Hand-over note: mountain bike pedal

The customer sells trail bikes and wants its own clipless pedal with a binding on both sides, so that riders can clip in whichever face comes up. This job is the right-hand pedal, 10,000 a year. It sits in the upper middle of the market: cost matters, but not ahead of function.

What it must fit:
- Crank: 9/16 inch x 20 thread, right hand.
- The common two-bolt cleat, 34 mm over its front and rear tongues. These are 12 mm wide and 3.5 mm thick with R4 corners; the rear one is bevelled underneath, 1.7 mm long by 2.9 mm high. The cleat is 28 mm over its shoulders, which start 9.2 mm and end 28.2 mm behind the nose at the tongues, 13.2 and 24.9 mm at the sides.

What riders ask for:
- At least 4 degrees of free float each way, and release by twisting the heel either way within 20 degrees.
- A release torque that the rider sets with an ordinary hexagon key and that stays set. It should lie between 6 and 20 Nm, whether the binding is oiled or dry.
- No release on a 600 N upward pull.
- No bearings to adjust.

Strength: 1,200 N down at the middle of the cleat without yielding, and the pedal tests of ISO 4210, whose static load is 1,500 N.

Size and mass:
- Middle of the foot no more than 62 mm from the crank's face.
- Outer end no more than 95 mm from the crank's face.
- No more than 40 mm high and 80 mm fore and aft, for rocks.
- No more than 250 g.
- A small body beside the binding for the shoe's lugs to rest on, at least 40 mm fore and aft and 45 mm across.

It lives in mud, grit, salt water and hose spray, and it hits rocks.

---

**What the foot asks of it**

Three loads matter. The rider stamps down with 1,200 N, or 1,500 N in the standard's static test. The rider pulls up with 600 N, which I split evenly between the cleat's nose and tail. And the heel twists, which must free the shoe at a torque that the rider chooses.

The stamp bends the spindle most at the crank, so I keep the foot close: 55 mm from the crank's face to the middle of the cleat. The weakest section is the thread relief beyond the collar, 12.5 mm across and up to 56.5 mm from the load. At 1,200 N that gives 1,200 x 56.5 / 192 mm³ = 354 MPa, and at 1,500 N 442 MPa. A case-hardened 16MnCr5 spindle has a core yield of around 600 MPa, so the static loads need no thicker shank. Fatigue at the relief, where the notch raises the stress, is still to be worked out.

**Holding and letting go**

Sprung wire bails round the spindle would be simple and shed mud well, but their release force is fixed by the wire, and the brief wants it set by the rider. I choose a fixed toe hook and a sprung rear jaw on each face, the second binding turned half round the spindle.

The hook reaches 2.3 mm over the cleat's nose and the jaw's lip about 1.5 mm over its tail. The jaw's pin lies almost straight below the lip. The 300 N pull acts slightly behind the pin, so it tends to shut the jaw. To step in, the lip must go back 1.7 mm, or 7 degrees, and a twisted cleat needs about 2.3 mm to leave. The jaw opens 12.5 degrees, which moves the lip 3 mm and leaves something for the scatter of castings.

The cleat floats through just over 4 degrees each way. Then its tail meets a release face in the jaw, set at 35 degrees to the spindle, and moves 1.4 mm sideways for each millimetre that it pushes the jaw back. A steeper face would give the same torque with weaker springs, but it would lock sooner as friction rises, and a trail pedal is often dry. Horns beside the lip hold it clear of the twisted tail, and ramps on the frame lift the tail out by 15 degrees.

Two torsion springs of opposite hand sit on each pin. Each gives 70 Nmm a degree. They start with 16 degrees of preload, of which 3 take up play. The shut lip therefore presses with 2 x 70 x 13 / 13.9 mm = 131 N. A screw through the jaw's tail draws a nut plate back by 1.4 mm in two turns. At 10.1 mm above the pin that winds the springs 8 degrees further, for about 210 N. With the jaw fully open at the firmest setting the 2.2 mm square wire sees roughly 1,300 MPa, two thirds of its strength. Wire of 2 mm would see a third more at the same torque, about 1,750 MPa, which is too near its 1,970.

The screw's own ends are the stops: the thread's run-out at the firmest setting, a flared tip at the lightest. Flats under its head click over two pips on the jaw, six to a turn, and the springs keep them engaged.

I could run the pivot pin through the body, but then the springs would have to be loaded inside it. With the pin in two ears of the frame, each binding is a unit that is built in a fixture and bolted on with four M3 screws. The body's window is 28.6 mm wide and the pin 28, so the body also keeps the pin from walking out.

**A bearing under the cleat**

The cleat sits over the barrel, so every millimetre of bearing radius counts twice in the height. With a bearing under the cleat and another by the crank, centred 25.5 mm apart, the outer one takes 1,200 x 23 / 25.5 = 1,080 N. A single ball bearing with that static rating is about 22 mm across. With the same wall and bridge above it, the pedal would grow from 34.3 to nearly 44 mm high, over the limit of 40. A drawn-cup needle bearing, 7 x 11 x 9, is rated for a few kilonewtons. By the crank a plain bush with a 1 mm wall leaves room for a 12 mm journal.

Neither takes thrust, so a small sealed ball bearing, 5 x 11 x 5, does. It has 0.1 mm of play across its seat, so that it stays out of the radial load. A lock nut clamps its inner ring and the end cap its outer ring. Nothing is left to adjust. A four-lip seal closes the crank end and an O-ring on the cap the other.

**Making 10,000 a year**

The body is aluminium 6061-T6. Magnesium would be lighter, but salt water between it and steel bindings attacks it faster. The section is the same after half a turn, so I extrude it along the spindle, saw it, and mill both faces with one program. Needle and bush seats are bored from the crank end in one setting, to keep them in line. Anodising finishes it.

The frame has a hollow hook, a bridge, lugs and ears; the jaw has cheeks, a roof and release faces. Pressed from sheet, each would be several pieces joined. I investment cast both in 420 stainless steel, with walls of about 2 mm, then drill, harden and nickel coat them.

The bridge spans 10.4 mm between the frame's feet. It is weakest 2 mm ahead of the middle, where the opening under the hook leaves 9.7 mm of its 23 mm width. With the stamp as a line at mid-span, 600 x 3.2 on a section 9.7 mm wide and 2 mm thick gives about 300 MPa, which hardened 420 carries easily.

The spindle is cold forged with its key socket, thread rolled, turned, hardened, ground and nickel plated. The cap is turned from aluminium bar, the tension screw cold headed in stainless steel, the nut plate sintered, the seal moulded in nitrile rubber and the springs coiled. An acetal sleeve sawn from tube keeps the coils off the pin. Bearings, bush, dowel pins, lock nut, O-ring and frame screws are bought.

**Putting it together**

Needle bearing, bush and seal go into the body from the crank side, then the greased spindle. The ball bearing, nut and cap with its O-ring follow from the outer end. Aside from that, a nut plate goes into each jaw, the tension screw is run through it and its tip is flared. Frame, jaw, sleeve and springs are held in a fixture while the pin is pressed in. Each binding is then screwed on with thread locker.

**Against the brief**

- Crank thread and a binding on each face: met.
- Foot to crank: met, 55 mm of the 62 allowed. Outer end: met, 82.2 of 95 mm.
- Height: met, 34.3 of 40 mm. Fore and aft: met, 69.8 mm shut and about 71 mm with one jaw open, of 80.
- Body: met, 49 mm over the wings for the 40 asked, and 52 mm across without the neck for the 45.
- Cleat fit, float of just over 4 degrees and release by 15: drawn so, to be tested on a real cleat before the wax dies are cut.
- Release torque: missed when dry. With friction of 0.3 I estimate 9 to 13 Nm over the range. Oiled it falls to 6 to 8, and on bare dry steel it rises to 18 to 25. Stronger springs would help the first and worsen the second. A rider who cannot twist out falls, so before release the jaw's release faces need a slippery, hard-wearing facing, flush with the present faces to save the float and proved in grit, that keeps the firmest setting under 20 Nm dry. Its material, its thickness and its hold on the casting are still to be worked out, and the model doesn't have it yet. The lightest setting has 16 degrees of preload because 12 would give only 5 Nm oiled; the 4 more, a third of the way from there to the firmest, bring 5 + 3 / 3 = 6 Nm. That leaves no margin, so the oiled torque is to be measured with the facing on before the stop is fixed.
- Setting by key: met, with a 3 mm key and 12 clicks, or fewer if the lightest stop has to go higher still. That it stays set on the trail is to be tested.
- Pull of 600 N: to be tested. It puts about 150 N on each frame screw before prying.
- 1,200 N and ISO 4210: to be tested. The stresses above leave room for the static loads, but fatigue and impact are open.
- No bearing adjustment: met. Mud, grit, salt water, hose spray and rock strikes: to be tested.
- Mass: about 224 g by estimate, to be weighed. That is inside 250 g but over my own budget of 195 g, mostly because of the strong springs and the steel round them.
- Cost: not costed. The parts are still to be priced at 10,000 a year, before the casting dies are ordered.

Three places are thin. The frame's ears keep 1.7 mm round the pressed pin. The rib that takes outward thrust from the ball bearing is 1.6 mm thick. The spindle's tip is only 3.1 mm across at its relief. All three belong in the first tests. If the tip breaks, the pedal slides off under the rider, so it must go from M4 to M5 before release. That still passes the bearing's 5 mm bore, but the larger nut, 9.2 mm over its corners, needs more room to turn in the cap's 9.5 mm bore, and its corners reach the bearing's outer ring, which they must not rub. A nut that clears both is still to be chosen; the model doesn't have this change yet and keeps the M4 tip and the 9.5 mm bore.

design.py (build123d, millimetres) builds the pieces and their assembly, and ends with product, the parts list, where each made piece names the folder of its shop programs. Its other words: bodies: what moves as one, the first standing still; joins: how the copies of a body hold; joints: a tree, each at 0 in the pose drawn; holds_by: the pair that keeps a setting, or hand, or load; stops: copies that meet at the end of a range; followers: pushed along until they touch; springs: their two ends; order: each copy with the way it comes from, and how far; show: about six seconds of the product at work; stands: false if it is held, hung or bolted down; mounted: what a wall, door or bench holds; set: formed after fitting; part_of: the larger machine; carries: the load of its use; yearly: how many are made in a year; spec: the ratings, loads, sizes and flows of such a product.

FILE: design.py
"""Dual-sided clipless mountain bike pedal, right hand.

The spindle runs along y, and y = 0 is the middle of the bindings. Heights are from the spindle's axis.
Sizes are those of the upper binding; the lower one is the same, turned half round the spindle.
"""
import math

from build123d import *


# Body
TREAD = 10  # half the thickness
FACE, HUB_END, NECK_END = -26, 26, 32  # along the spindle
SLOPE_X, SLOPE = 8, 25  # the tread falls away under the toe hook
RAMP_X, SHELF_X, SHELF = -10, -13.6, 8.8  # and steps down beside the jaw
WING_X, WING_LEAN = -23.4, 7
NOSE_X, SWEEP, BEVEL = 9, 25, 1.9  # flat end, bevel of the treads
POCKET_X, POCKET_TOP, POCKET_RIM, POCKET_HUB = -20.4, 6.3, 2.5, 8.9
POCKET_FLOOR, POCKET_R, POCKET_CORNER = -19.8, 2, 2.5
GROOVE_X, GROOVE_PITCH, GROOVES, GROOVE_W, GROOVE_DEPTH, GROOVE_ANGLE = -9, 5, 4, 2, 0.5, 45
NECK_D, HUB_X = 18.5, 10.5  # the crank end
WINDOW_X, WINDOW_Y, WINDOW_R = -8.5, 14.3, 3.2  # room for jaw and springs
SEAT_PLAY = 0.3  # round the frame

# Bearings and bore
NEEDLE_PRESS, BALL_PLAY = 0.03, 0.1  # the ball bearing takes thrust only: free across its seat, clamped by the cap
BALL_BORE, BALL_OD, BALL_L, BALL_Y = 5, 11, 5, -14  # ball bearing 685
NEEDLE_BORE, NEEDLE_OD, NEEDLE_L, NEEDLE_Y = 7, 11, 9, -7  # needle bearing HK0709
NEEDLE_D, NEEDLE_N, NEEDLE_WALL = 1.5, 13, 0.5
BUSH_BORE, BUSH_OD, BUSH_L, BUSH_Y = 12, 14, 10, 18  # wrapped bush 12 x 14 x 10
SEAL_OD, SEAL_L, SEAL_GRIP, SEAL_HEEL = 15.5, 4, 0.3, 2  # the seat; only the heel is pressed into it
SEAL_LIPS, SEAL_LIP_H, SKIRT_L, SKIRT_T = 4, 0.5, 3, 0.9  # the free skirt stretches by 2.5%: about 6 N on the journal
BARB_D, BARB_L = 16.5, 1.5  # groove for the barb that keeps the seal in
RIB_D, RIB_END, CLEAR_D = 9.5, -7.4, 12.5  # shoulder for the ball bearing, room round the taper
ENTRY, ENTRY_ANGLE = 0.3, 30  # lead-in of each seat

# End cap
CAP_HEAD_D, CAP_DOME, CAP_KEY, CAP_KEY_DEPTH, CAP_TURN = 13.3, 1.2, 6.1, 4.5, 6  # socket for a 6 mm key
CAP_D, CAP_PITCH, CAP_THREAD, MOUTH_D, MOUTH_L = 13, 1, (-22.6, -17), 13.5, 4.5  # M13 x 1, tapped 3 pitches further than the cap goes
CAP_PILOT, CAP_PILOT_DEPTH, CAP_NOSE_D, CAP_ROOM_D, CAP_ROOM_L = 6.2, 5.2, 11.6, 9.5, 7
ORING_BORE, ORING_CORD, ORING_Y, ORING_GROOVE = 11.6, 1.2, -24.2, 1.5

# Spindle
CRANK, CRANK_D, CRANK_PITCH, CRANK_L = 55, 14.2, 1.27, 12  # pedal thread 9/16 in x 20, rolled small so that it is class 2A when plated
COLLAR_D, COLLAR_L, SHANK_D, FLARE_L, RELIEF_D, RELIEF_L, RELIEF_R = 18, 2, 13, 8, 12.5, 2.5, 1
CRANK_KEY, CRANK_KEY_DEPTH = 8.1, 8  # socket for an 8 mm key
JOURNAL_D, TAPER = BUSH_BORE - 0.05, (3, 17)  # as ground; 12 f7 when plated
TIP, TIP_D, TIP_PITCH, TIP_RELIEF_D, TIP_RELIEF_L = -20.2, 4, 0.7, 3.1, 1.1  # M4; its relief lies under the ball bearing

# Two-bolt mountain cleat: it belongs to the shoe, and the binding is drawn round it
CLEAT_L, TONGUE_W, TONGUE_T, TONGUE_R, TAIL_BEVEL = 34, 12, 3.5, 4, (1.7, 2.9)
CLEAT_W, CLEAT_SHOULDERS = 28, ((-12, -8.7), (7, 3))  # x of the rear and the front shoulder, at the tongue and at the side
CLEAT_NOSE, CLEAT_PLAY, CLEAT_SQUEEZE = 16.2, 0.3, 0.25  # the jaw presses the nose against its stop in the hook

# Frame
SEAT, PLATE_TOP = 7.4, 9.4
BRIDGE_TOP, BRIDGE_X, BRIDGE_FOOT, BRIDGE_Y, BRIDGE_UNDER = 10.6, 4.3, 7, 11.5, 8.6
SCREW_X, SCREW_Y, LOBE_R = 9.5, 17, 4.3
SCREW_D, SCREW_L, SCREW_HEAD, SCREW_HOLE, TAP_DRILL, TAP_DEPTH = 3, 8, 6.72, 3.4, 2.5, 7  # ISO 10642 M3
CHANNEL = SCREW_X - LOBE_R
STOP_X, LUG_X, LUG_TOP, LUG_Y, LUG_RAMP = -14.2, -10.4, 11.8, (10, 13.6), 40
LUG_SWEEP = 12  # the lugs' fronts sweep back toward the middle, so that the cleat's shoulder passes them as it twists
PIVOT_X, PIVOT_Z = -16.2, 0.5  # under the jaw's lip, so that a pull on the cleat does not open it
PIN_D, PIN_L, PIN_PRESS, BOSS_R = 5, 28, 0.012, 4.2  # the body's window also traps the pin
EAR_Y, ARM_END = (11.8, 13.8), -23.4
FEET = [(-22.5, 32), (17, 66)]  # end and flare of the rear and the front foot
HOOK_TOP, HOOK_WALL, HOOK_R, HOOK_X, HOOK_Y, HOOK_LIP = 17.15, 2.3, 5, (-1.3, 23.1), (11.3, 8.2), 13.9
HOOK_BACK = [(9.9, SEAT), (10.1, 11.7, 1), (12, 14.6, 0.5), (HOOK_LIP, 14.6), (HOOK_LIP, 16.1, 0.5), (14.7, 17.5)]
HOOK_FRONT = [(16.7, SEAT), (19.8, 11.8, 2.5), (23.6, 13.2)]
SOCKET_Y, SOCKET_FLARE, SOCKET_WALL, SOCKET_FOOT = 5.1, 15, 2, 11.2  # the cleat twists about its nose in this socket
LIP_UNDER = BRIDGE_TOP + TONGUE_T + CLEAT_PLAY  # of hook and jaw

# Jaw: it is drawn about its pivot, with x along the tension screw
TILT, OPEN = 10, 12.5  # the lip goes back 3; the cleat needs 2.3, and the rest is for the castings' scatter
JAW_Y, CHEEK_T, ARCH_Y, STRAP_Y, JAW_HOLE = 11.5, 1.6, 9, 7, 5.15  # across the pedal
EYE_R = 6  # each cheek ends in a round eye about the pin, as large as the body's wing covers
TAIL_X, TAIL_T, TAIL_END, TAIL_HOLE = -14.5, 2, 4.6, 4.2
ROOF, CEILING, TENSION_Z = 16.8, 14.4, 10.1
SHOULDER, JAW_TOP, HORN_X, CHEEK_BACK = 10.9, 17.1, -14.7, -22.9  # on the pedal
HORN_Y, RELEASE, RELEASE_LEAN, RELEASE_FOOT = 8.7, 35, 10, 11.4
LIP_X, LIP_LAND, LEAD_IN, LEAD_IN_FLARE = -16.1, 0.3, 48, 20
CATCH_X = CLEAT_NOSE - CLEAT_L + CLEAT_SQUEEZE  # the face behind the cleat's tail
TICKS, TICK_W, TICK_L, TICK_DEPTH = 2, 0.5, 1.8, 0.3
PIP_Y, PIP_R, PIP_H = 3.82, 0.8, 0.65  # two pips click into the flats under the screw's head, six times a turn

# Tension screw M4, its nut plate and springs
TENSION_D, TENSION_PITCH, PLAIN_L, PLAIN_D, RUN_OUT = 4, 0.7, 5, 3.55, 1.8
HEAD_D, HEAD_H, HEAD_FLATS, HEAD_SKIRT = 7.7, 2.3, 6, 0.7
HEAD_KEY, HEAD_KEY_DEPTH = 3.05, 1.5  # socket for a 3 mm key
TURNS = 2  # from the lightest setting, as drawn, to the firmest, where the nut bottoms on the thread's run-out
TRAVEL = TURNS * TENSION_PITCH
NUT_T, NUT_Y, TAB_W, NUT_PLAY, NUT_SPARE = 3, 9.1, 4, 0.3, 0.5  # the tab stays clear of the window's ends
NUT_COLLAR_D = 7
STAKE_D, STAKE_BORE, STAKE_FLARE, STAKE_L = 3.2, 2.3, 1, 1  # the hollow tip is flared, and stops the nut at the lightest setting
WIRE, COIL_R, COIL_PITCH, COIL_Y = 2.2, 5, 2.4, 1.25  # square SiCr spring wire, 1970 MPa
SLEEVE_D, SLEEVE_BORE, SLEEVE_L = 7.4, 5.2, 19.4
NUT_LEG_X, NUT_LEG, LEG_BEND_R, FRAME_LEG = -5.7, 11.8, 4.4, 7.3
# Each spring gives 70 Nmm a degree and winds tighter under load: 1310 MPa at the firmest setting with the jaw fully open
PRELOAD = 16  # 3 degrees of it take up the coil's play on the sleeve; the shut lip presses with 130 to 210 N
COIL_ANGLE = 3 * 360 + TILT
COIL_RISE = COIL_PITCH * COIL_ANGLE / 360
NUT_X = NUT_LEG_X + WIRE / 2
NUT_COLLAR_L = NUT_X - TRAVEL - (TAIL_X + PLAIN_L + RUN_OUT)
TENSION_L = NUT_X + NUT_T - STAKE_L - TAIL_X  # to the end of the thread

PIVOT = Pos(PIVOT_X, 0, PIVOT_Z)
JAW_PLACE = PIVOT * Rot(0, -TILT, 0)
ON_FLOOR = (Align.CENTER, Align.CENTER, Align.MIN)


def tan(degrees):
    return math.tan(math.radians(degrees))


def turned(x, z, degrees):
    """A point turned about the origin, from x toward z."""
    point = Vector(x, z).rotate(Axis.Z, degrees)
    return point.X, point.Y


def on_jaw(x, z, opened=0):
    """A point of the pedal in the jaw's coordinates."""
    return turned(x - PIVOT_X, z - PIVOT_Z, -TILT - opened)


def outline(*corners):
    """A face through corners (x, y) or (x, y, radius)."""
    face = Face(Wire.make_polygon([c[:2] for c in corners]))
    for x, y, radius in (c for c in corners if len(c) == 3):
        face = face.fillet_2d(radius, [face.vertices().sort_by_distance((x, y, 0))[0]])
    return face if face.normal_at().Z > 0 else -face


def mirrored(*corners):
    """The face whose right half has these corners."""
    return outline(*corners, *[(-x, *rest) for x, *rest in reversed(corners)])


def both_sides(*corners):
    """The face whose inboard half has these corners."""
    return outline(*corners, *[(x, -y, *rest) for x, y, *rest in reversed(corners)])


def body_section():
    """The extruded profile."""
    drop = (SHELF + TREAD + (WING_X + SLOPE_X) * tan(SLOPE)) / (1 + tan(SLOPE) * tan(WING_LEAN))
    half = [(SLOPE_X, TREAD, 2), (RAMP_X, TREAD, 8), (SHELF_X, SHELF, 6), (WING_X, SHELF, 2.5),
            (WING_X - drop * tan(WING_LEAN), SHELF - drop, 4)]
    return outline(*half, *[(-x, -z, r) for x, z, r in half])


def body_plan(reach=28):
    """The wings are swept back from both ends."""
    return mirrored((NOSE_X, FACE, 8), (reach, FACE + (reach - NOSE_X) * tan(SWEEP)), (reach, HUB_END - (reach - HUB_X) * tan(SWEEP)), (HUB_X, HUB_END))


def body_pocket():
    """Keeps an even rim to the slope, and to the cap."""
    low = -TREAD + POCKET_RIM / math.cos(math.radians(SLOPE))
    with BuildSketch() as pocket:
        add(outline((0, POCKET_TOP), (POCKET_X, POCKET_TOP, 2.8), (POCKET_X, low - (POCKET_X + SLOPE_X) * tan(SLOPE), 4.5),
                    (0, low - SLOPE_X * tan(SLOPE))))
        Circle(POCKET_HUB, mode=Mode.SUBTRACT)
        offset(amount=-POCKET_CORNER)
        offset(amount=POCKET_CORNER)  # rounds the corners at the cap
    return pocket.face()


def body_window(reach=-30):
    return both_sides((reach, WINDOW_Y), (WINDOW_X, WINDOW_Y, WINDOW_R))


def groove_lines():
    """The grooves of one face slant from each end toward the toe hook."""
    start, run = FACE + BEVEL - GROOVE_DEPTH, 13.5
    return [[(GROOVE_X + k * GROOVE_PITCH + t * tan(GROOVE_ANGLE), side * (start + t)) for t in (-2, run)]
            for side in (1, -1) for k in range(GROOVES)]


def foot(x, flare, play=0):
    """Plan of a foot of the frame: it flares from its end at x and rounds two screws."""
    edge = math.copysign(CHANNEL, x)
    tip, corner = (SCREW_Y + LOBE_R / math.cos(math.radians(flare)) - (abs(at) - SCREW_X) * tan(flare) for at in (x, edge))
    face = outline((x, -tip), (x, tip), (edge, corner, LOBE_R), (edge, -corner, LOBE_R))
    return Face(face.outer_wire().offset_2d(play)) if play else face


SEAL_Y = NECK_END - SEAL_L
SCREWS = [(x, y) for x in (-SCREW_X, SCREW_X) for y in (-SCREW_Y, SCREW_Y)]
BORE = [(MOUTH_D, FACE, FACE + MOUTH_L), (CAP_D, FACE + MOUTH_L, BALL_Y), (CAP_D - CAP_PITCH, BALL_Y, BALL_Y + 1.5),
        (BALL_OD + BALL_PLAY, BALL_Y + 1.5, BALL_Y + BALL_L), (RIB_D, BALL_Y + BALL_L, RIB_END), (NEEDLE_OD - NEEDLE_PRESS, RIB_END, TAPER[0]),
        (CLEAR_D, TAPER[0], BUSH_Y), (BUSH_OD, BUSH_Y, SEAL_Y), (SEAL_OD, SEAL_Y, NECK_END), (BARB_D, SEAL_Y, SEAL_Y + BARB_L)]
ENTRIES = [(MOUTH_D, FACE, 1), (NEEDLE_OD - NEEDLE_PRESS, TAPER[0], -1), (BUSH_OD, SEAL_Y, -1), (SEAL_OD, NECK_END, -1)]  # O-ring, needles, bush, seal


def make_body():
    with BuildPart() as blank:
        extrude(body_plan(), TREAD, both=True)
        chamfer(blank.edges().filter_by(Plane.XY).filter_by(lambda e: e.center().Y < -HUB_X), BEVEL)
        with BuildSketch(Plane.XZ.offset(-NECK_END)):
            Circle(NECK_D / 2)
        extrude(amount=NECK_END - HUB_END)
    with BuildPart() as cuts:  # what is milled from each of the two faces
        with BuildSketch(Plane.XY.offset(SEAT)):
            add([foot(*sizes, SEAT_PLAY) for sizes in FEET])
        extrude(amount=TREAD)
        with Locations((0, 0, BRIDGE_UNDER - SEAT_PLAY)):
            Box(2 * SCREW_X, 2 * (BRIDGE_Y + SEAT_PLAY), TREAD, align=ON_FLOOR)
        with BuildSketch(Plane.XY.offset(TREAD - GROOVE_DEPTH)):
            for line in groove_lines():
                SlotArc(Edge.make_line(*line), GROOVE_W)
        extrude(amount=TREAD)
        extrude(body_window(), 2 * TREAD, both=True)
        with Locations((0, 0, SEAT - TAP_DEPTH)), Locations(*SCREWS):
            Cylinder(SCREW_D / 2, TREAD, align=ON_FLOOR)
    with BuildPart() as pocket:
        extrude(Plane.XZ.offset(-POCKET_FLOOR) * body_pocket(), TREAD)
        fillet(pocket.edges().group_by(Axis.Y)[-1], POCKET_R)
    with BuildPart() as body:
        extrude(Plane.XZ * body_section(), NECK_END, both=True)
        add(blank.part, mode=Mode.INTERSECT)
        for turn in (0, 180):
            add(cuts.part, rotation=(0, turn, 0), mode=Mode.SUBTRACT)
            add(pocket.part, rotation=(0, turn, 0), mode=Mode.SUBTRACT)
        with BuildSketch():
            for d, start, end in BORE:
                add(outline((0, start), (d / 2, start), (d / 2, end), (0, end)))
            for d, mouth, inward in ENTRIES:
                add(outline((d / 2, mouth), (d / 2 + ENTRY, mouth), (d / 2, mouth + inward * ENTRY / tan(ENTRY_ANGLE))))
        revolve(axis=Axis.Y, mode=Mode.SUBTRACT)
        with Locations(*SCREWS):
            Hole(TAP_DRILL / 2)
    return body.part


def master_cleat():
    """The gauge that a binding is tried with, as it sits in the upper one. It is no piece of the pedal."""
    tail, half, ((rear, rear_side), (front, front_side)) = CLEAT_NOSE - CLEAT_L, TONGUE_W / 2, CLEAT_SHOULDERS
    side = [(tail, half, TONGUE_R), (rear, half), (rear_side, CLEAT_W / 2), (front_side, CLEAT_W / 2), (front, half), (CLEAT_NOSE, half, TONGUE_R)]
    with BuildPart() as cleat:
        extrude(Plane.XY.offset(BRIDGE_TOP) * both_sides(*side), TONGUE_T)
        bevel = outline((tail, BRIDGE_TOP), (tail + TAIL_BEVEL[0], BRIDGE_TOP), (tail, BRIDGE_TOP + TAIL_BEVEL[1]))
        extrude(Plane.XZ * bevel, half, both=True, mode=Mode.SUBTRACT)
    return cleat.part


def hook_plan(inset):
    (back, nose), (wide, narrow) = HOOK_X, HOOK_Y
    plan = outline((back, -wide, 6.5), (nose, -narrow, 6.5), (nose, narrow, 6.5), (back, wide, 6.5))
    return Face(plan.outer_wire().offset_2d(-inset)) if inset else plan


def hook_dome(inset):
    """The toe hook's outside, or the room so far inside it."""
    with BuildPart() as dome:
        extrude(hook_plan(inset), HOOK_TOP - inset, dir=(0, 0, 1))
        fillet(dome.edges().group_by(Axis.Z)[-1], HOOK_R - inset)
    return dome.part


def make_frame(drilled=True):
    with BuildPart() as hook:
        add(hook_dome(0))
        extrude(Plane.XZ * outline(*HOOK_BACK, (HOOK_FRONT[-1][0], HOOK_BACK[-1][1]), *HOOK_FRONT[::-1]), SCREW_Y, both=True, mode=Mode.INTERSECT)
        brim = hook.faces().filter_by(lambda f: f.center().X > HOOK_FRONT[0][0] and f.normal_at().Z < -0.1)
        chamfer(brim.edges().filter_by(lambda e: abs(e.center().Y) > 1 or e.center().X > HOOK_X[1] - 1), 1)
    socket = both_sides((0, SOCKET_Y + CLEAT_NOSE * tan(SOCKET_FLARE)), (CLEAT_NOSE, SOCKET_Y, 3))
    with BuildPart() as hollow:  # under the hook; mud leaves below the socket's wall
        add(hook_dome(HOOK_WALL))
        with Locations((0, 0, SOCKET_FOOT)):
            Box(2 * (CLEAT_NOSE + SOCKET_WALL), 2 * SCREW_Y, HOOK_TOP, align=ON_FLOOR, mode=Mode.SUBTRACT)
        extrude(Plane.XY.offset(SOCKET_FOOT) * socket, LIP_UNDER - SOCKET_FOOT)
        extrude(Plane.XY.offset(SOCKET_FOOT) * split(socket, Plane.YZ.offset(HOOK_LIP), Keep.BOTTOM, mode=Mode.PRIVATE), HOOK_TOP)
    with BuildPart() as frame:
        with BuildSketch(Plane.XY.offset(SEAT)):
            add([foot(*sizes) for sizes in FEET])
            add(outline((-30, -EAR_Y[0]), (STOP_X, -EAR_Y[0]), (STOP_X, EAR_Y[0]), (-30, EAR_Y[0])), mode=Mode.SUBTRACT)
        extrude(amount=PLATE_TOP - SEAT)
        extrude(Plane.XZ * outline(*HOOK_FRONT, (HOOK_FRONT[-1][0], SEAT)), SCREW_Y, both=True, mode=Mode.SUBTRACT)
        add(hook.part)
        # the bridge over the barrel is the cleat's seat
        extrude(Plane.XZ * mirrored((BRIDGE_FOOT, BRIDGE_UNDER), (BRIDGE_FOOT, PLATE_TOP), (BRIDGE_X, BRIDGE_TOP, 2)), BRIDGE_Y, both=True)
        add(hollow.part, mode=Mode.SUBTRACT)
        roots = frame.edges().filter_by_position(Axis.Z, PLATE_TOP - 0.01, PLATE_TOP + 0.01)
        fillet([roots.sort_by_distance((HOOK_LIP, y, PLATE_TOP))[0] for y in (-9.5, 9.5)], 0.6)
        # ears for the pivot pin; the lugs stop the jaw behind them and the cleat's shoulders ahead of them
        ear = outline((ARM_END, PLATE_TOP, 1), (PIVOT_X + BOSS_R, PLATE_TOP), (PIVOT_X + BOSS_R, PIVOT_Z - BOSS_R, BOSS_R - 0.1),
                      (PIVOT_X - BOSS_R, PIVOT_Z - BOSS_R, BOSS_R - 0.1))
        lug = outline((STOP_X, PLATE_TOP), (STOP_X, PLATE_TOP + 1), (STOP_X + 0.7, LUG_TOP, 1), (LUG_X, LUG_TOP, 0.6), (LUG_X, PLATE_TOP))
        for face, (inner, outer) in ((ear, EAR_Y), (lug, LUG_Y)):
            for start in (inner, -outer):
                extrude(Plane.XZ.offset(start) * face, outer - inner)
        # the lugs' inner faces are ramps that lift the twisted tail once the lip has let it go
        ramps = mirrored((LUG_Y[0], PLATE_TOP), (LUG_Y[0] + (LUG_TOP - PLATE_TOP) / tan(LUG_RAMP), LUG_TOP))
        extrude(Plane.YZ.offset(STOP_X) * ramps, LUG_X - STOP_X, mode=Mode.SUBTRACT)
        fronts = both_sides((LUG_X - (LUG_Y[1] - LUG_Y[0]) * tan(LUG_SWEEP), LUG_Y[0]), (LUG_X, LUG_Y[1]))
        extrude(Plane.XY.offset(PLATE_TOP) * fronts, LUG_TOP - PLATE_TOP, mode=Mode.SUBTRACT)
        # a pad for the tips of the springs' legs
        with Locations((WINDOW_X - SEAT_PLAY, 0, PIVOT_Z + COIL_R + WIRE / 2)):
            Box(1.5, 2 * (COIL_Y + WIRE), PLATE_TOP - SEAT, align=(Align.MAX, Align.CENTER, Align.MIN))
        with Locations(Plane.XY.offset(PLATE_TOP)), Locations(*SCREWS):
            CounterSinkHole(SCREW_HOLE / 2, SCREW_HEAD / 2, PLATE_TOP - SEAT, 90)
        if drilled:
            with Locations(PIVOT * Rot(90, 0, 0)):
                Hole((PIN_D - PIN_PRESS) / 2)
    return frame.part


def jaw_arch(inset):
    """Section of cheeks, shoulders and roof on the pedal, or of the room so far inside them."""
    lean = math.degrees(math.atan2(JAW_Y - ARCH_Y, JAW_TOP - SHOULDER))
    drop = inset * tan(lean / 2)
    return mirrored((JAW_Y - inset, -TREAD), (JAW_Y - inset, SHOULDER - drop, 2.5 - inset),
                    (ARCH_Y - inset - drop * tan(lean), JAW_TOP, 2 - inset))


def jaw_mouth(back):
    """Plan of the room for the cleat's tail: from its back, a release face runs out to each rounded horn."""
    return both_sides((back, HORN_Y - (HORN_X - back) / tan(RELEASE), 1), (HORN_X, HORN_Y, 0.6), (HORN_X, JAW_Y + 1), (LUG_X, JAW_Y + 1))

def make_jaw(drilled=True):
    level = JAW_PLACE.inverse()  # the pedal's coordinates
    plan, section = (Plane(level * plane.location) for plane in (Plane.XY, Plane.YZ))
    inner, wall, clear = TAIL_X + TAIL_T, NUT_X + NUT_T + NUT_SPARE, STAKE_D / 2 + STAKE_FLARE + NUT_PLAY
    underside = [(inner, TAIL_END), (inner, CEILING, 1.8)]
    horn = on_jaw(HORN_X, LIP_UNDER)
    toe = on_jaw(STOP_X + 3.2, SEAT, OPEN)  # meets the frame when the jaw is fully open
    with BuildPart() as tunnel:  # its front is closed by the wall that carries the release faces
        extrude(section * jaw_arch(CHEEK_T), 40, both=True)
        extrude(Plane.XZ * outline(*underside, (wall, CEILING, 0.5), (wall, RELEASE_FOOT), (12, RELEASE_FOOT), (12, -8), (inner, -8)),
                JAW_Y, both=True, mode=Mode.INTERSECT)
        with BuildSketch(Plane.YZ.offset(wall)), Locations((0, TENSION_Z)):  # the way to the screw's tip
            Circle(clear)
            Rectangle(2 * clear, TENSION_D, align=(Align.CENTER, Align.MAX))
        extrude(amount=4)
    with BuildPart() as mouth:  # on the pedal: under the lip, before the lip, and the lead-in for the tail as it steps down
        extrude(Plane.XY.offset(LIP_UNDER) * jaw_mouth(CATCH_X), TONGUE_T - 0.6, dir=(-tan(RELEASE_LEAN), 0, -1))
        extrude(Plane.XY.offset(LIP_UNDER) * jaw_mouth(LIP_X), TONGUE_T, dir=(-tan(TILT), 0, 1))
        ramp = both_sides((LIP_X, TONGUE_W / 2 + 0.8, 1), (LIP_X + 5, TONGUE_W / 2 + 0.8 + 5 * tan(LEAD_IN_FLARE)))
        extrude(Plane.XY.offset(LIP_UNDER + LIP_LAND) * ramp, 5, dir=(-tan(LEAD_IN), 0, 1))
    with BuildPart() as jaw:
        with BuildSketch(Plane.XZ):  # cheeks
            add(outline(on_jaw(CHEEK_BACK, LIP_UNDER + 1), on_jaw(LIP_X, LIP_UNDER + 1), horn,
                        (*on_jaw(HORN_X - (LIP_UNDER - SHOULDER) * tan(RELEASE_LEAN), SHOULDER), 1), on_jaw(STOP_X, 10), (*on_jaw(STOP_X, SEAT - 0.8), 0.5),
                        (*toe, 0.3), (toe[0], toe[1] - 1.8, 1), on_jaw(PIVOT_X + EYE_R, PIVOT_Z), on_jaw(PIVOT_X - EYE_R, PIVOT_Z),
                        (*on_jaw(CHEEK_BACK, SEAT), 5)))
            Circle(EYE_R)
            add(outline((TAIL_X, TAIL_END), (TAIL_X, ROOF, 4.3), (-3.1, ROOF, 20), (*on_jaw(HORN_X, JAW_TOP - 0.1), 2.1), horn,
                        (wall, CEILING), *underside[::-1]))  # tail, roof and lip
        extrude(amount=JAW_Y, both=True)
        extrude(section * jaw_arch(0), 40, both=True, mode=Mode.INTERSECT)
        add(tunnel.part, mode=Mode.SUBTRACT)
        with BuildSketch(plan):  # the tail is narrower than the cheeks
            add(outline((-40, STRAP_Y), (CHEEK_BACK, STRAP_Y, 2), (CHEEK_BACK, 15), (-40, 15)))
            mirror(about=Plane.XZ)
        extrude(amount=20, both=True, mode=Mode.SUBTRACT)
        with BuildSketch(Plane.YZ.offset(inner + 1)):  # and tapers to a round end
            Rectangle(2 * JAW_Y, 2 * TENSION_Z)
            add(mirrored((STRAP_Y, TENSION_Z), (STRAP_Y - 2.5, TAIL_END, 3)), mode=Mode.SUBTRACT)
        extrude(amount=-2 * TAIL_T, mode=Mode.SUBTRACT)
        flanks = jaw.edges().filter_by(lambda e: e.center().X < -8 and abs(e.center().Y) > 2 and abs(e.length - TAIL_T) > 0.01)
        fillet(flanks, 0.3)
        add(level * mouth.part, mode=Mode.SUBTRACT)
        with Locations((NUT_X + (NUT_T - TRAVEL) / 2, 0, ROOF)):  # window for the nut plate's tab; the ticks show the setting
            Box(NUT_T + TRAVEL + 2 * NUT_SPARE, TAB_W + 2 * NUT_PLAY, 6, mode=Mode.SUBTRACT)
            with GridLocations(TRAVEL / (TICKS - 1), TAB_W + TICK_L + 2, TICKS, 2):
                Box(TICK_W, TICK_L, 2 * TICK_DEPTH, mode=Mode.SUBTRACT)
        with Locations(*[(TAIL_X + PIP_R - PIP_H, y, TENSION_Z) for y in (-PIP_Y, PIP_Y)]):
            Sphere(PIP_R, rotation=(0, 90, 0))
        if drilled:
            with Locations(Pos(TAIL_X, 0, TENSION_Z) * Rot(0, -90, 0)):
                Hole(TAIL_HOLE / 2, TAIL_T + 1)
            with Locations(Rot(90, 0, 0)):
                Hole(JAW_HOLE / 2)
    return jaw.part


def tension_screw_head():
    """The neck centres it in the jaw's tail; the plain shank is the blank that the thread is rolled on."""
    r, rim = TENSION_D / 2, HEAD_D / 2
    return [(0, HEAD_H), (2.2, HEAD_H), (rim, 1.1), (rim, HEAD_SKIRT), (rim - 0.8, 0), (r, 0), (r, 0.4 - TAIL_T), (PLAIN_D / 2, -TAIL_T)]


def tension_screw_tip(staked):
    """A short tube beyond the thread, straight as headed or flared after fitting."""
    outer, bore, root = STAKE_D / 2, STAKE_BORE / 2, -TENSION_L - 0.3
    end = -TENSION_L - STAKE_L - (outer + STAKE_FLARE - TENSION_D / 2)  # the flare meets the mouth of the nut's thread
    rim = [(outer, end + STAKE_FLARE), (outer + STAKE_FLARE, end), (outer + STAKE_FLARE - 0.25, end - 0.25), (bore, end + STAKE_FLARE - 0.05)]
    return [(outer, root), *(rim if staked else [(outer, end - 0.4), (bore, end - 0.4)]), (bore, root), (0, root + 0.3)]


def make_tension_screw(staked=True):
    r = TENSION_D / 2
    with BuildPart() as screw:
        revolve(Plane.XZ * outline(*tension_screw_head(), (PLAIN_D / 2, -PLAIN_L), (r, -PLAIN_L - RUN_OUT), (r, -TENSION_L), *tension_screw_tip(staked)), Axis.Z)
        with BuildSketch():  # six flats in the cone under the head
            Circle(HEAD_D)
            RegularPolygon(HEAD_FLATS / 2, 6, major_radius=False, mode=Mode.SUBTRACT)
        extrude(amount=HEAD_SKIRT, mode=Mode.SUBTRACT)
        with BuildSketch(Plane.XY.offset(HEAD_H)):
            RegularPolygon(HEAD_KEY / 2, 6, major_radius=False)
        extrude(amount=-HEAD_KEY_DEPTH, mode=Mode.SUBTRACT)
    return screw.part


def nut_plate_plan():
    """About the thread: pointer tab, flat under the jaw's roof, and wings that meet the springs' legs near the screw's axis."""
    flat, low, wing = CEILING - TENSION_Z - NUT_PLAY, COIL_R + WIRE / 2 + NUT_PLAY - TENSION_Z, COIL_R + LEG_BEND_R - TENSION_Z
    return mirrored((TAB_W / 2, ROOF - TENSION_Z - NUT_PLAY, 1), (TAB_W / 2, flat), (6, flat, 1), (NUT_Y, 1.3, 1), (NUT_Y, wing, 0.5),
                    (6.5, wing, 1), (3, low, 2))


def make_nut_plate(hole=TENSION_D):
    with BuildPart() as plate:
        extrude(nut_plate_plan(), NUT_T)
        with BuildSketch():  # the collar carries the thread back to its run-out, so that the screw itself is the stop
            Circle(NUT_COLLAR_D / 2)
        extrude(amount=-NUT_COLLAR_L, taper=10)
        Hole(hole / 2)
    return plate.part


def make_spring(hand):
    """Torsion spring about y. The nut plate's leg leaves the top of the coil backward and is bent up; the frame's leg leaves it forward."""
    start = Rot(0, -TILT, 0) * Pos(0, hand * (COIL_Y + COIL_RISE), 0)
    coil = start * Plane((0, 0, 0), (0, 0, 1), (0, -hand, 0)).location * Edge.make_helix(COIL_PITCH, COIL_RISE, COIL_R, lefthand=hand > 0)
    leg = start * FilletPolyline((0, 0, COIL_R), (NUT_LEG_X, 0, COIL_R), (NUT_LEG_X, 0, NUT_LEG), radius=LEG_BEND_R)
    wire = start * Pos(0, 0, COIL_R) * Plane.YZ.location * Rectangle(WIRE, WIRE)
    with BuildPart() as spring:
        sweep(wire, coil, is_frenet=True)
        extrude(spring.faces().filter_by(GeomType.PLANE).sort_by(Axis.X)[-1], FRAME_LEG)
        sweep(wire, leg)
    return spring.part


def make_spring_sleeve():
    with BuildPart() as sleeve:
        Cylinder(SLEEVE_D / 2, SLEEVE_L)
        Hole(SLEEVE_BORE / 2)
    return sleeve.part


def spindle_profile():
    """Radius and place along the spindle: threaded tip, ball bearing's seat, journals, flare to the collar, end of the crank thread."""
    tip, seat, needle, bush, shank = (d / 2 for d in (TIP_D, BALL_BORE, NEEDLE_BORE, JOURNAL_D, SHANK_D))
    start, shoulder, collar, end, rise = BALL_Y + TIP_RELIEF_L, BALL_Y + BALL_L, CRANK - COLLAR_L, CRANK + CRANK_L, COLLAR_D / 2 - shank
    return ([(tip - 0.4, TIP), (tip, TIP + 0.4)],
            [(seat - 0.3, start), (seat, start + 0.3), (seat, shoulder)],
            [(needle - 0.3, shoulder), (needle, shoulder + 0.8), (needle, TAPER[0]), (bush, TAPER[1]), (bush, NECK_END + 1.5)],
            [(shank, NECK_END + 3), (shank, collar - FLARE_L), (COLLAR_D / 2, collar, (FLARE_L ** 2 + rise ** 2) / (2 * rise))],
            [(CRANK_D / 2, end - 1), (CRANK_D / 2 - 1, end)])


def make_spindle():
    tip, seat, journals, (*shank, (rim, collar, radius)), stud_end = spindle_profile()
    relief = [(TIP_D / 2, seat[0][1] - TIP_RELIEF_L), (TIP_RELIEF_D / 2, seat[0][1] - TIP_RELIEF_L), (TIP_RELIEF_D / 2, seat[0][1])]
    with BuildPart() as spindle:
        with BuildSketch(Plane.XZ):
            with BuildLine():
                Polyline((rim, collar), (rim, CRANK), (RELIEF_D / 2 + RELIEF_R, CRANK), (CRANK_D / 2, CRANK + RELIEF_R),
                         *stud_end, (0, CRANK + CRANK_L), (0, TIP), *tip, *relief, *seat, *journals, *shank)
                RadiusArc(shank[-1], (rim, collar), radius)
            make_face()
            with Locations((RELIEF_D / 2, CRANK)):  # the bending is greatest here, so the relief is rounded
                RectangleRounded(rim, RELIEF_L, RELIEF_R, align=Align.MIN, mode=Mode.SUBTRACT)
        revolve(axis=Axis.Z)
        with BuildSketch(Plane.XY.offset(CRANK + CRANK_L)):
            RegularPolygon(CRANK_KEY / 2, 6, major_radius=False)
        extrude(amount=-CRANK_KEY_DEPTH, mode=Mode.SUBTRACT)
    return spindle.part


def make_end_cap():
    head, r, nose, top = CAP_HEAD_D / 2, CAP_D / 2, CAP_NOSE_D / 2, FACE - CAP_DOME
    groove = (ORING_Y - ORING_GROOVE / 2, ORING_Y + ORING_GROOVE / 2)
    with BuildPart() as cap:
        with BuildSketch(Plane.XZ):
            with BuildLine():
                side = Polyline((head, FACE), (head, groove[0]), (ORING_BORE / 2, groove[0]), (ORING_BORE / 2, groove[1]), (r, groove[1]),
                                (r, CAP_THREAD[1]), (nose, CAP_THREAD[1] + r - nose), (nose, BALL_Y), (CAP_ROOM_D / 2, BALL_Y),
                                (CAP_ROOM_D / 2, BALL_Y - CAP_ROOM_L), (0, BALL_Y - CAP_ROOM_L), (0, top + CAP_PILOT_DEPTH),
                                (CAP_PILOT / 2, top + CAP_PILOT_DEPTH), (CAP_PILOT / 2, top + 0.5), (CAP_PILOT / 2 + 0.5, top))
                RadiusArc(side @ 1, side @ 0, -CAP_D)
            make_face()
        revolve(axis=Axis.Z)
        with BuildSketch(Plane.XY.offset(top)):
            RegularPolygon(CAP_KEY / 2, 6, major_radius=False)
        extrude(amount=CAP_KEY_DEPTH, mode=Mode.SUBTRACT)
    return cap.part


def make_seal():
    """The heel seals in the body and clears the spindle; the lips stand in a thin skirt with room behind it."""
    outer, tip, pitch, end = (SEAL_OD + SEAL_GRIP) / 2, (JOURNAL_D - SEAL_GRIP) / 2, SKIRT_L / SEAL_LIPS, SEAL_HEEL + SKIRT_L
    root = tip + SEAL_LIP_H
    lips = [(r, SEAL_HEEL + (k + t) * pitch) for k in range(SEAL_LIPS) for r, t in ((root, 0), (tip, 0.4), (tip, 0.75))]
    skirt = [(root, end), (root + SKIRT_T, end), (root + SKIRT_T, SEAL_HEEL), (outer, SEAL_HEEL)]
    barb = [(outer, BARB_L - 0.1), (BARB_D / 2, BARB_L - 0.1), (BARB_D / 2, BARB_L - 0.4), (SEAL_OD / 2 - 0.1, 0)]
    with BuildPart() as seal:
        revolve(Plane.XZ * outline((root + 0.3, 0), *lips, *skirt, *barb), Axis.Z)
    return seal.part


# Bought parts

def make_ring(bore, outside, length):
    with BuildPart() as ring:
        Cylinder(outside / 2, length, align=ON_FLOOR)
        Hole(bore / 2)
    return ring.part


def make_ball_outer_ring():
    with BuildPart() as ring:
        add(make_ring(BALL_BORE + 2.2, BALL_OD, BALL_L))
        with Locations((0, 0, 0), (0, 0, BALL_L)):
            Cylinder(BALL_OD / 2 - 0.9, 0.6, mode=Mode.SUBTRACT)  # the seals lie below the faces
    return ring.part


def make_needle_cup():
    with BuildPart() as cup:
        Cylinder(NEEDLE_OD / 2, NEEDLE_L)
        fillet(cup.edges().filter_by(GeomType.CIRCLE), 0.8 * NEEDLE_WALL)  # drawn and rolled over
        Cylinder(NEEDLE_OD / 2 - NEEDLE_WALL, NEEDLE_L - 2 * NEEDLE_WALL, mode=Mode.SUBTRACT)
        Cylinder(NEEDLE_BORE / 2 + 0.2 * NEEDLE_D, NEEDLE_L, mode=Mode.SUBTRACT)  # the lips keep the cage in
    return Pos(0, 0, NEEDLE_L / 2) * cup.part


def make_needles():
    middle, room = (NEEDLE_BORE + NEEDLE_D) / 2, NEEDLE_L - 2 * NEEDLE_WALL
    with BuildPart() as needles:
        Cylinder(middle + 0.25 * NEEDLE_D, room - 0.2)  # the cage
        Cylinder(middle - 0.2 * NEEDLE_D, room, mode=Mode.SUBTRACT)
        with PolarLocations(middle, NEEDLE_N):
            Cylinder(NEEDLE_D / 2 - 0.01, room - 0.4 * NEEDLE_D - 0.6)
    return Pos(0, 0, NEEDLE_L / 2) * needles.part


def make_bush():
    with BuildPart() as bush:
        add(make_ring(BUSH_BORE, BUSH_OD, BUSH_L))
        chamfer(bush.edges().filter_by(GeomType.CIRCLE), 0.2)
    return bush.part


def make_lock_nut(across=7, high=3.2, collar=5):
    with BuildPart() as nut:
        with BuildSketch():
            RegularPolygon(across / 2, 6, major_radius=False)
        extrude(amount=high)
        Cylinder(across / 2 - 0.2, collar, align=ON_FLOOR)
        Hole(TIP_D / 2)
    return nut.part


def make_o_ring():
    with BuildPart() as ring:
        Torus((ORING_BORE + ORING_CORD) / 2, ORING_CORD / 2)
    return ring.part


def make_pivot_pin():
    with BuildPart() as pin:
        Cylinder(PIN_D / 2, PIN_L)
        chamfer(pin.edges().filter_by(GeomType.CIRCLE), 0.2)
    return pin.part


def make_frame_screw(key=2):
    r = SCREW_D / 2
    with BuildPart() as screw:
        revolve(Plane.XZ * outline((0, 0), (SCREW_HEAD / 2, 0), (r, r - SCREW_HEAD / 2), (r, 0.3 - SCREW_L), (r - 0.3, -SCREW_L), (0, -SCREW_L)), Axis.Z)
        with BuildSketch():
            RegularPolygon(key / 2, 6, major_radius=False)
        extrude(amount=-1.3, mode=Mode.SUBTRACT)
    return screw.part


AXIS = Pos(0, 0, HOOK_TOP)
FACES = [AXIS, AXIS * Rot(0, 180, 0)]
SCREW_PLACE = JAW_PLACE * Pos(TAIL_X, 0, TENSION_Z) * Rot(0, -90, 0)
NUT_PLACE = JAW_PLACE * Pos(NUT_X, 0, TENSION_Z) * Plane.YZ.location


def on_axis(y=0):
    """The place of a round piece whose z runs toward the crank."""
    return AXIS * Pos(0, y, 0) * Rot(-90, 0, 0)


if __name__ == "__main__":
    frame, jaw, pin, screw = make_frame(), make_jaw(), make_pivot_pin(), make_frame_screw()
    tension_screw, nut_plate, inboard_spring, outboard_spring = make_tension_screw(), make_nut_plate(), make_spring(1), make_spring(-1)
    sleeve = make_spring_sleeve()
    assembly = Compound(children=[
        on_axis() * make_spindle(),  # Spindle-1
        AXIS * make_body(),  # Body-1
        on_axis(SEAL_Y) * make_seal(),  # Seal-1
        on_axis(BUSH_Y) * make_bush(),  # Bush-1
        on_axis(NEEDLE_Y) * make_needle_cup(),  # Needle cup-1
        on_axis(NEEDLE_Y) * make_needles(),  # Needles-1
        on_axis(BALL_Y) * make_ring(BALL_BORE, BALL_BORE + 1.9, BALL_L),  # Inner ring-1
        on_axis(BALL_Y) * make_ball_outer_ring(),  # Outer ring-1
        on_axis(BALL_Y) * Rot(180, 0, 0) * make_lock_nut(),  # Spindle nut-1
        on_axis() * Rot(0, 0, CAP_TURN) * make_end_cap(),  # End cap-1
        on_axis(ORING_Y) * make_o_ring(),  # O-ring-1
        *[face * frame for face in FACES],  # Frame
        *[face * Pos(x, y, PLATE_TOP) * screw for face in FACES for x, y in SCREWS],  # Frame screw
        *[face * JAW_PLACE * jaw for face in FACES],  # Jaw
        *[face * PIVOT * Rot(90, 0, 0) * pin for face in FACES],  # Pivot pin
        *[face * PIVOT * Rot(90, 0, 0) * sleeve for face in FACES],  # Spring sleeve
        *[face * PIVOT * inboard_spring for face in FACES],  # Inboard spring
        *[face * PIVOT * outboard_spring for face in FACES],  # Outboard spring
        *[face * SCREW_PLACE * tension_screw for face in FACES],  # Tension screw
        *[face * NUT_PLACE * nut_plate for face in FACES],  # Nut plate
    ])


def spot(face, place, x=0, y=0, z=0):
    """A point of a placed piece, in the product."""
    return list((face * place * Pos(x, y, z)).position)


def way(face, place, x=0, y=0, z=0):
    return list(Vector(spot(face, place, x, y, z)) - Vector(spot(face, place)))


def leg_tips(face, hand):
    """Where a spring bears on the frame and on the nut plate."""
    return spot(face, PIVOT, FRAME_LEG, hand * COIL_Y, COIL_R), spot(face, JAW_PLACE, NUT_LEG_X, hand * (COIL_Y + COIL_RISE), TENSION_Z)


def binding_steps(n, face):
    """A binding is built aside, in a fixture that holds the springs loaded while the pin goes in, and is bolted on."""
    up, back, below = way(face, PIVOT, z=1), way(face, PIVOT, x=-1), way(face, JAW_PLACE, z=-1)
    return [
        {"group": f"jaw {n}", "steps": [
            {"put": [f"Jaw-{n}"]}, {"put": [f"Nut plate-{n}"], "from": below, "travel": 25},
            {"put": [f"Tension screw-{n}"], "from": way(face, SCREW_PLACE, z=1), "travel": 20}]},
        {"group": f"springs {n}", "steps": [
            {"put": [f"Spring sleeve-{n}"]}, {"put": [f"Inboard spring-{n}"], "from": INBOARD, "travel": 15},
            {"put": [f"Outboard spring-{n}"], "from": OUTBOARD, "travel": 15}]},
        {"group": f"binding {n}", "steps": [
            {"put": [f"Frame-{n}"]}, {"put": [f"@jaw {n}"], "from": back, "travel": 25},
            {"put": [f"@springs {n}"], "from": below, "travel": 25},
            {"put": [f"Pivot pin-{n}"], "from": INBOARD, "travel": 35}]},
        {"put": [f"@binding {n}"], "from": up, "travel": 25},
        {"put": [f"Frame screw-{4 * n - k}" for k in range(4)], "from": up, "travel": 15}]


SIDES = [(1, "upper", FACES[0]), (2, "lower", FACES[1])]
INBOARD, OUTBOARD = [0, 1, 0], [0, -1, 0]
POINTER_RANGE = [-NUT_SPARE, TRAVEL + NUT_SPARE]
NEEDLE_NAME = "drawn cup needle bearing HK0709, 7 x 11 x 9"

product = {
    "name": "Dual-sided clipless mountain bike pedal, right hand",
    "yearly": 10000,
    "pieces": {
        "Body": {"folder": "body", "material": "aluminium 6061-T6", "finish": "#555557 anodised", "threads": [
            {"male": False, "d": CAP_D, "pitch": CAP_PITCH, "from": [0, BORE[1][1], 0], "to": [0, BORE[1][2], 0]}]},
        "Spindle": {"folder": "spindle", "material": "case-hardening steel 16MnCr5", "finish": "#3a3a3c nickel", "threads": [
            {"male": True, "d": TIP_D, "pitch": TIP_PITCH, "from": [0, 0, TIP], "to": [0, 0, BALL_Y]},
            {"male": True, "d": CRANK_D, "pitch": CRANK_PITCH, "from": [0, 0, CRANK + RELIEF_L], "to": [0, 0, CRANK + CRANK_L]}]},
        "Seal": {"folder": "seal", "material": "rubber NBR", "finish": "black rubber"},
        "End cap": {"folder": "end_cap", "material": "aluminium 6061-T6", "finish": "black anodised", "threads": [
            {"male": True, "d": CAP_D, "pitch": CAP_PITCH, "from": [0, 0, CAP_THREAD[0]], "to": [0, 0, CAP_THREAD[1]]}]},
        "Frame": {"folder": "frame", "material": "stainless steel 420", "finish": "#b4aca4 nickel"},
        "Jaw": {"folder": "jaw", "material": "stainless steel 420", "finish": "#b4aca4 nickel"},
        "Inboard spring": {"folder": "inboard_spring", "material": "spring steel", "finish": "#c4b794 zinc"},
        "Outboard spring": {"folder": "outboard_spring", "material": "spring steel", "finish": "#c4b794 zinc"},
        "Spring sleeve": {"folder": "spring_sleeve", "material": "acetal (POM)", "finish": "black plastic"},

        "Tension screw": {"folder": "tension_screw", "material": "stainless steel 304", "finish": "#d5d8dc polished steel", "set": True, "threads": [
            {"male": True, "d": TENSION_D, "pitch": TENSION_PITCH, "from": [0, 0, -PLAIN_L], "to": [0, 0, -TENSION_L]}]},  # with its run-out
        "Nut plate": {"folder": "nut_plate", "material": "sintered steel", "finish": "#c4b794 zinc", "threads": [
            {"male": False, "d": TENSION_D, "pitch": TENSION_PITCH, "from": [0, 0, -NUT_COLLAR_L], "to": [0, 0, NUT_T]}]},
        "Bush": {"bought": "wrapped composite bush 12 x 14 x 10", "material": "mild steel strip with sintered bronze and PTFE lining",
                 "finish": "tin-plated steel", "grams": 3.06},
        "Needle cup": {"bought": NEEDLE_NAME, "material": "case-hardened sheet steel", "finish": "bright steel", "grams": 1.43},
        "Needles": {"bought": NEEDLE_NAME, "material": "bearing steel 100Cr6 needles in a steel cage", "finish": "bright steel", "grams": 1.17},
        "Inner ring": {"bought": "BEARING 685"},
        "Outer ring": {"bought": "BEARING 685"},  # with its balls and seals
        "Spindle nut": {"bought": "ISO10511 M4"},
        "O-ring": {"bought": "ORING 11.6x1.2"},
        "Frame screw": {"bought": "ISO10642 M3x8", "material": "stainless steel 316", "finish": "stainless steel"},  # A4-70, as noble as the frame
        "Pivot pin": {"bought": "hardened dowel pin 5 m6 x 28, stainless C1, ISO 8734", "material": "martensitic stainless steel, 50 HRC",
                      "finish": "ground steel", "grams": 4.3},
    },
    # the needles roll at about half the speed, and one leg of each spring goes with its nut plate
    "bodies": {
        "spindle": ["Spindle-1", "Needles-1", "Inner ring-1", "Spindle nut-1"],
        "pedal": ["Body-1", "Seal-1", "Bush-1", "Needle cup-1", "Outer ring-1", "End cap-1", "O-ring-1",
                  *[f"{piece}-{n}" for piece in ("Frame", "Pivot pin", "Spring sleeve", "Inboard spring", "Outboard spring") for n in (1, 2)],
                  *[f"Frame screw-{k + 1}" for k in range(2 * len(SCREWS))]],
        **{f"{side} {piece.lower()}": [f"{piece}-{n}"] for n, side, _ in SIDES for piece in ("Jaw", "Tension screw", "Nut plate")},
    },
    # the seal also snaps into its groove; the bush is sold oversize, but drawn at the size of its seat
    "joins": [["Seal-1", "Body-1", "press"], ["Bush-1", "Body-1", "press"], ["Needle cup-1", "Body-1", "press"],
              *[[f"Pivot pin-{n}", f"Frame-{n}", "press"] for n in (1, 2)],
              *[[f"Frame screw-{k + 1}", "Body-1", "glue"] for k in range(2 * len(SCREWS))]],  # thread locker
    "joints": [
        {"name": "spin", "type": "hinge", "on": "spindle", "moves": "pedal", "at": list(AXIS.position), "axis": INBOARD},
        # the cleat on the rider's shoe opens a jaw; it belongs to the shoe and is left out
        *[joint for n, side, face in SIDES for joint in (
            {"name": f"{side} release", "type": "hinge", "on": "pedal", "moves": f"{side} jaw", "at": spot(face, PIVOT), "axis": OUTBOARD, "range": [0, OPEN]},
            {"name": f"{side} pointer", "type": "slide", "on": f"{side} jaw", "moves": f"{side} nut plate", "at": spot(face, NUT_PLACE),
             "axis": way(face, SCREW_PLACE, z=1), "range": POINTER_RANGE},
            {"name": f"{side} tension", "type": "screw", "on": f"{side} nut plate", "moves": f"{side} tension screw", "at": spot(face, SCREW_PLACE),
             "axis": way(face, SCREW_PLACE, z=-1), "pitch": TENSION_PITCH, "range": [0, 360 * TURNS],
             "holds_by": [f"Tension screw-{n}", f"Jaw-{n}"]})],
    ],
    "stops": [stop for n, side, _ in SIDES for stop in (
        *[{"joint": f"{side} release", "at": at, "between": [f"Jaw-{n}", f"Frame-{n}"]} for at in (0, OPEN)],
        *[{"joint": f"{side} pointer", "at": at, "between": [f"Nut plate-{n}", f"Jaw-{n}"]} for at in POINTER_RANGE])],
    # the springs draw plate and screw forward until the screw's head bears on the tail
    "followers": [{"joint": f"{side} pointer", "between": [f"Tension screw-{n}", f"Jaw-{n}"], "toward": -1} for n, side, _ in SIDES],
    "springs": [{"copy": f"{name} spring-{n}", "from": ["pedal", leg_tips(face, hand)[0]], "to": [f"{side} nut plate", leg_tips(face, hand)[1]]}
                for n, side, face in SIDES for name, hand in (("Inboard", 1), ("Outboard", -1))],
    "order": [
        {"put": ["Body-1"]},
        {"put": ["Needle cup-1", "Needles-1"], "from": INBOARD, "travel": 45},
        {"put": ["Bush-1"], "from": INBOARD, "travel": 20},
        {"put": ["Seal-1"], "from": INBOARD, "travel": 10},
        {"put": ["Spindle-1"], "from": INBOARD, "travel": 60},
        {"put": ["Inner ring-1", "Outer ring-1"], "from": OUTBOARD, "travel": 25},
        {"put": ["Spindle nut-1"], "from": OUTBOARD, "travel": 20},
        {"group": "cap", "steps": [{"put": ["End cap-1"]}, {"put": ["O-ring-1"], "from": OUTBOARD, "travel": 8}]},
        {"put": ["@cap"], "from": OUTBOARD, "travel": 20},
        *[step for n, _, face in SIDES for step in binding_steps(n, face)],
    ],
    "show": [
        {"move": {"upper release": OPEN}, "seconds": 0.7}, {"move": {"upper release": 0}, "seconds": 0.2},
        {"move": {"upper tension": 360 * TURNS}, "seconds": 1.3},
        {"move": {"spin": 180}, "seconds": 1.2},
        {"move": {"lower release": OPEN}, "seconds": 0.7}, {"move": {"lower release": 0}, "seconds": 0.2},
        {"move": {"spin": 720}, "seconds": 1.8},
    ],
    "carries": [{"on": ["Frame-1"], "newtons": 1200}],
    "stands": False, "mounted": ["Spindle-1"], "part_of": "bicycle",
    "spec": {"size": [70, 94, 34.5], "grams": 195, "mates": [["Spindle-1", "9/16-20"]],
             # a sprinter pulls up with 600 N, half on the toe hook and half on the lip
             "loads": [{"on": "Frame-1", "newtons": 300, "way": [0, 0, 1], "at": spot(AXIS, Pos(), HOOK_LIP + 0.5, 0, LIP_UNDER)},
                       {"on": "Jaw-1", "newtons": 300, "way": [0, 0, 1], "at": spot(AXIS, Pos(), LIP_X - 0.5, 0, LIP_UNDER)}],
             "work": [job for _, side, _ in SIDES for job in (
                 {"drive": f"{side} release", "by": "foot", "out": f"{side} release", "travel": OPEN},
                 {"drive": f"{side} tension", "by": "hand", "out": f"{side} pointer", "travel": TRAVEL})]},
}
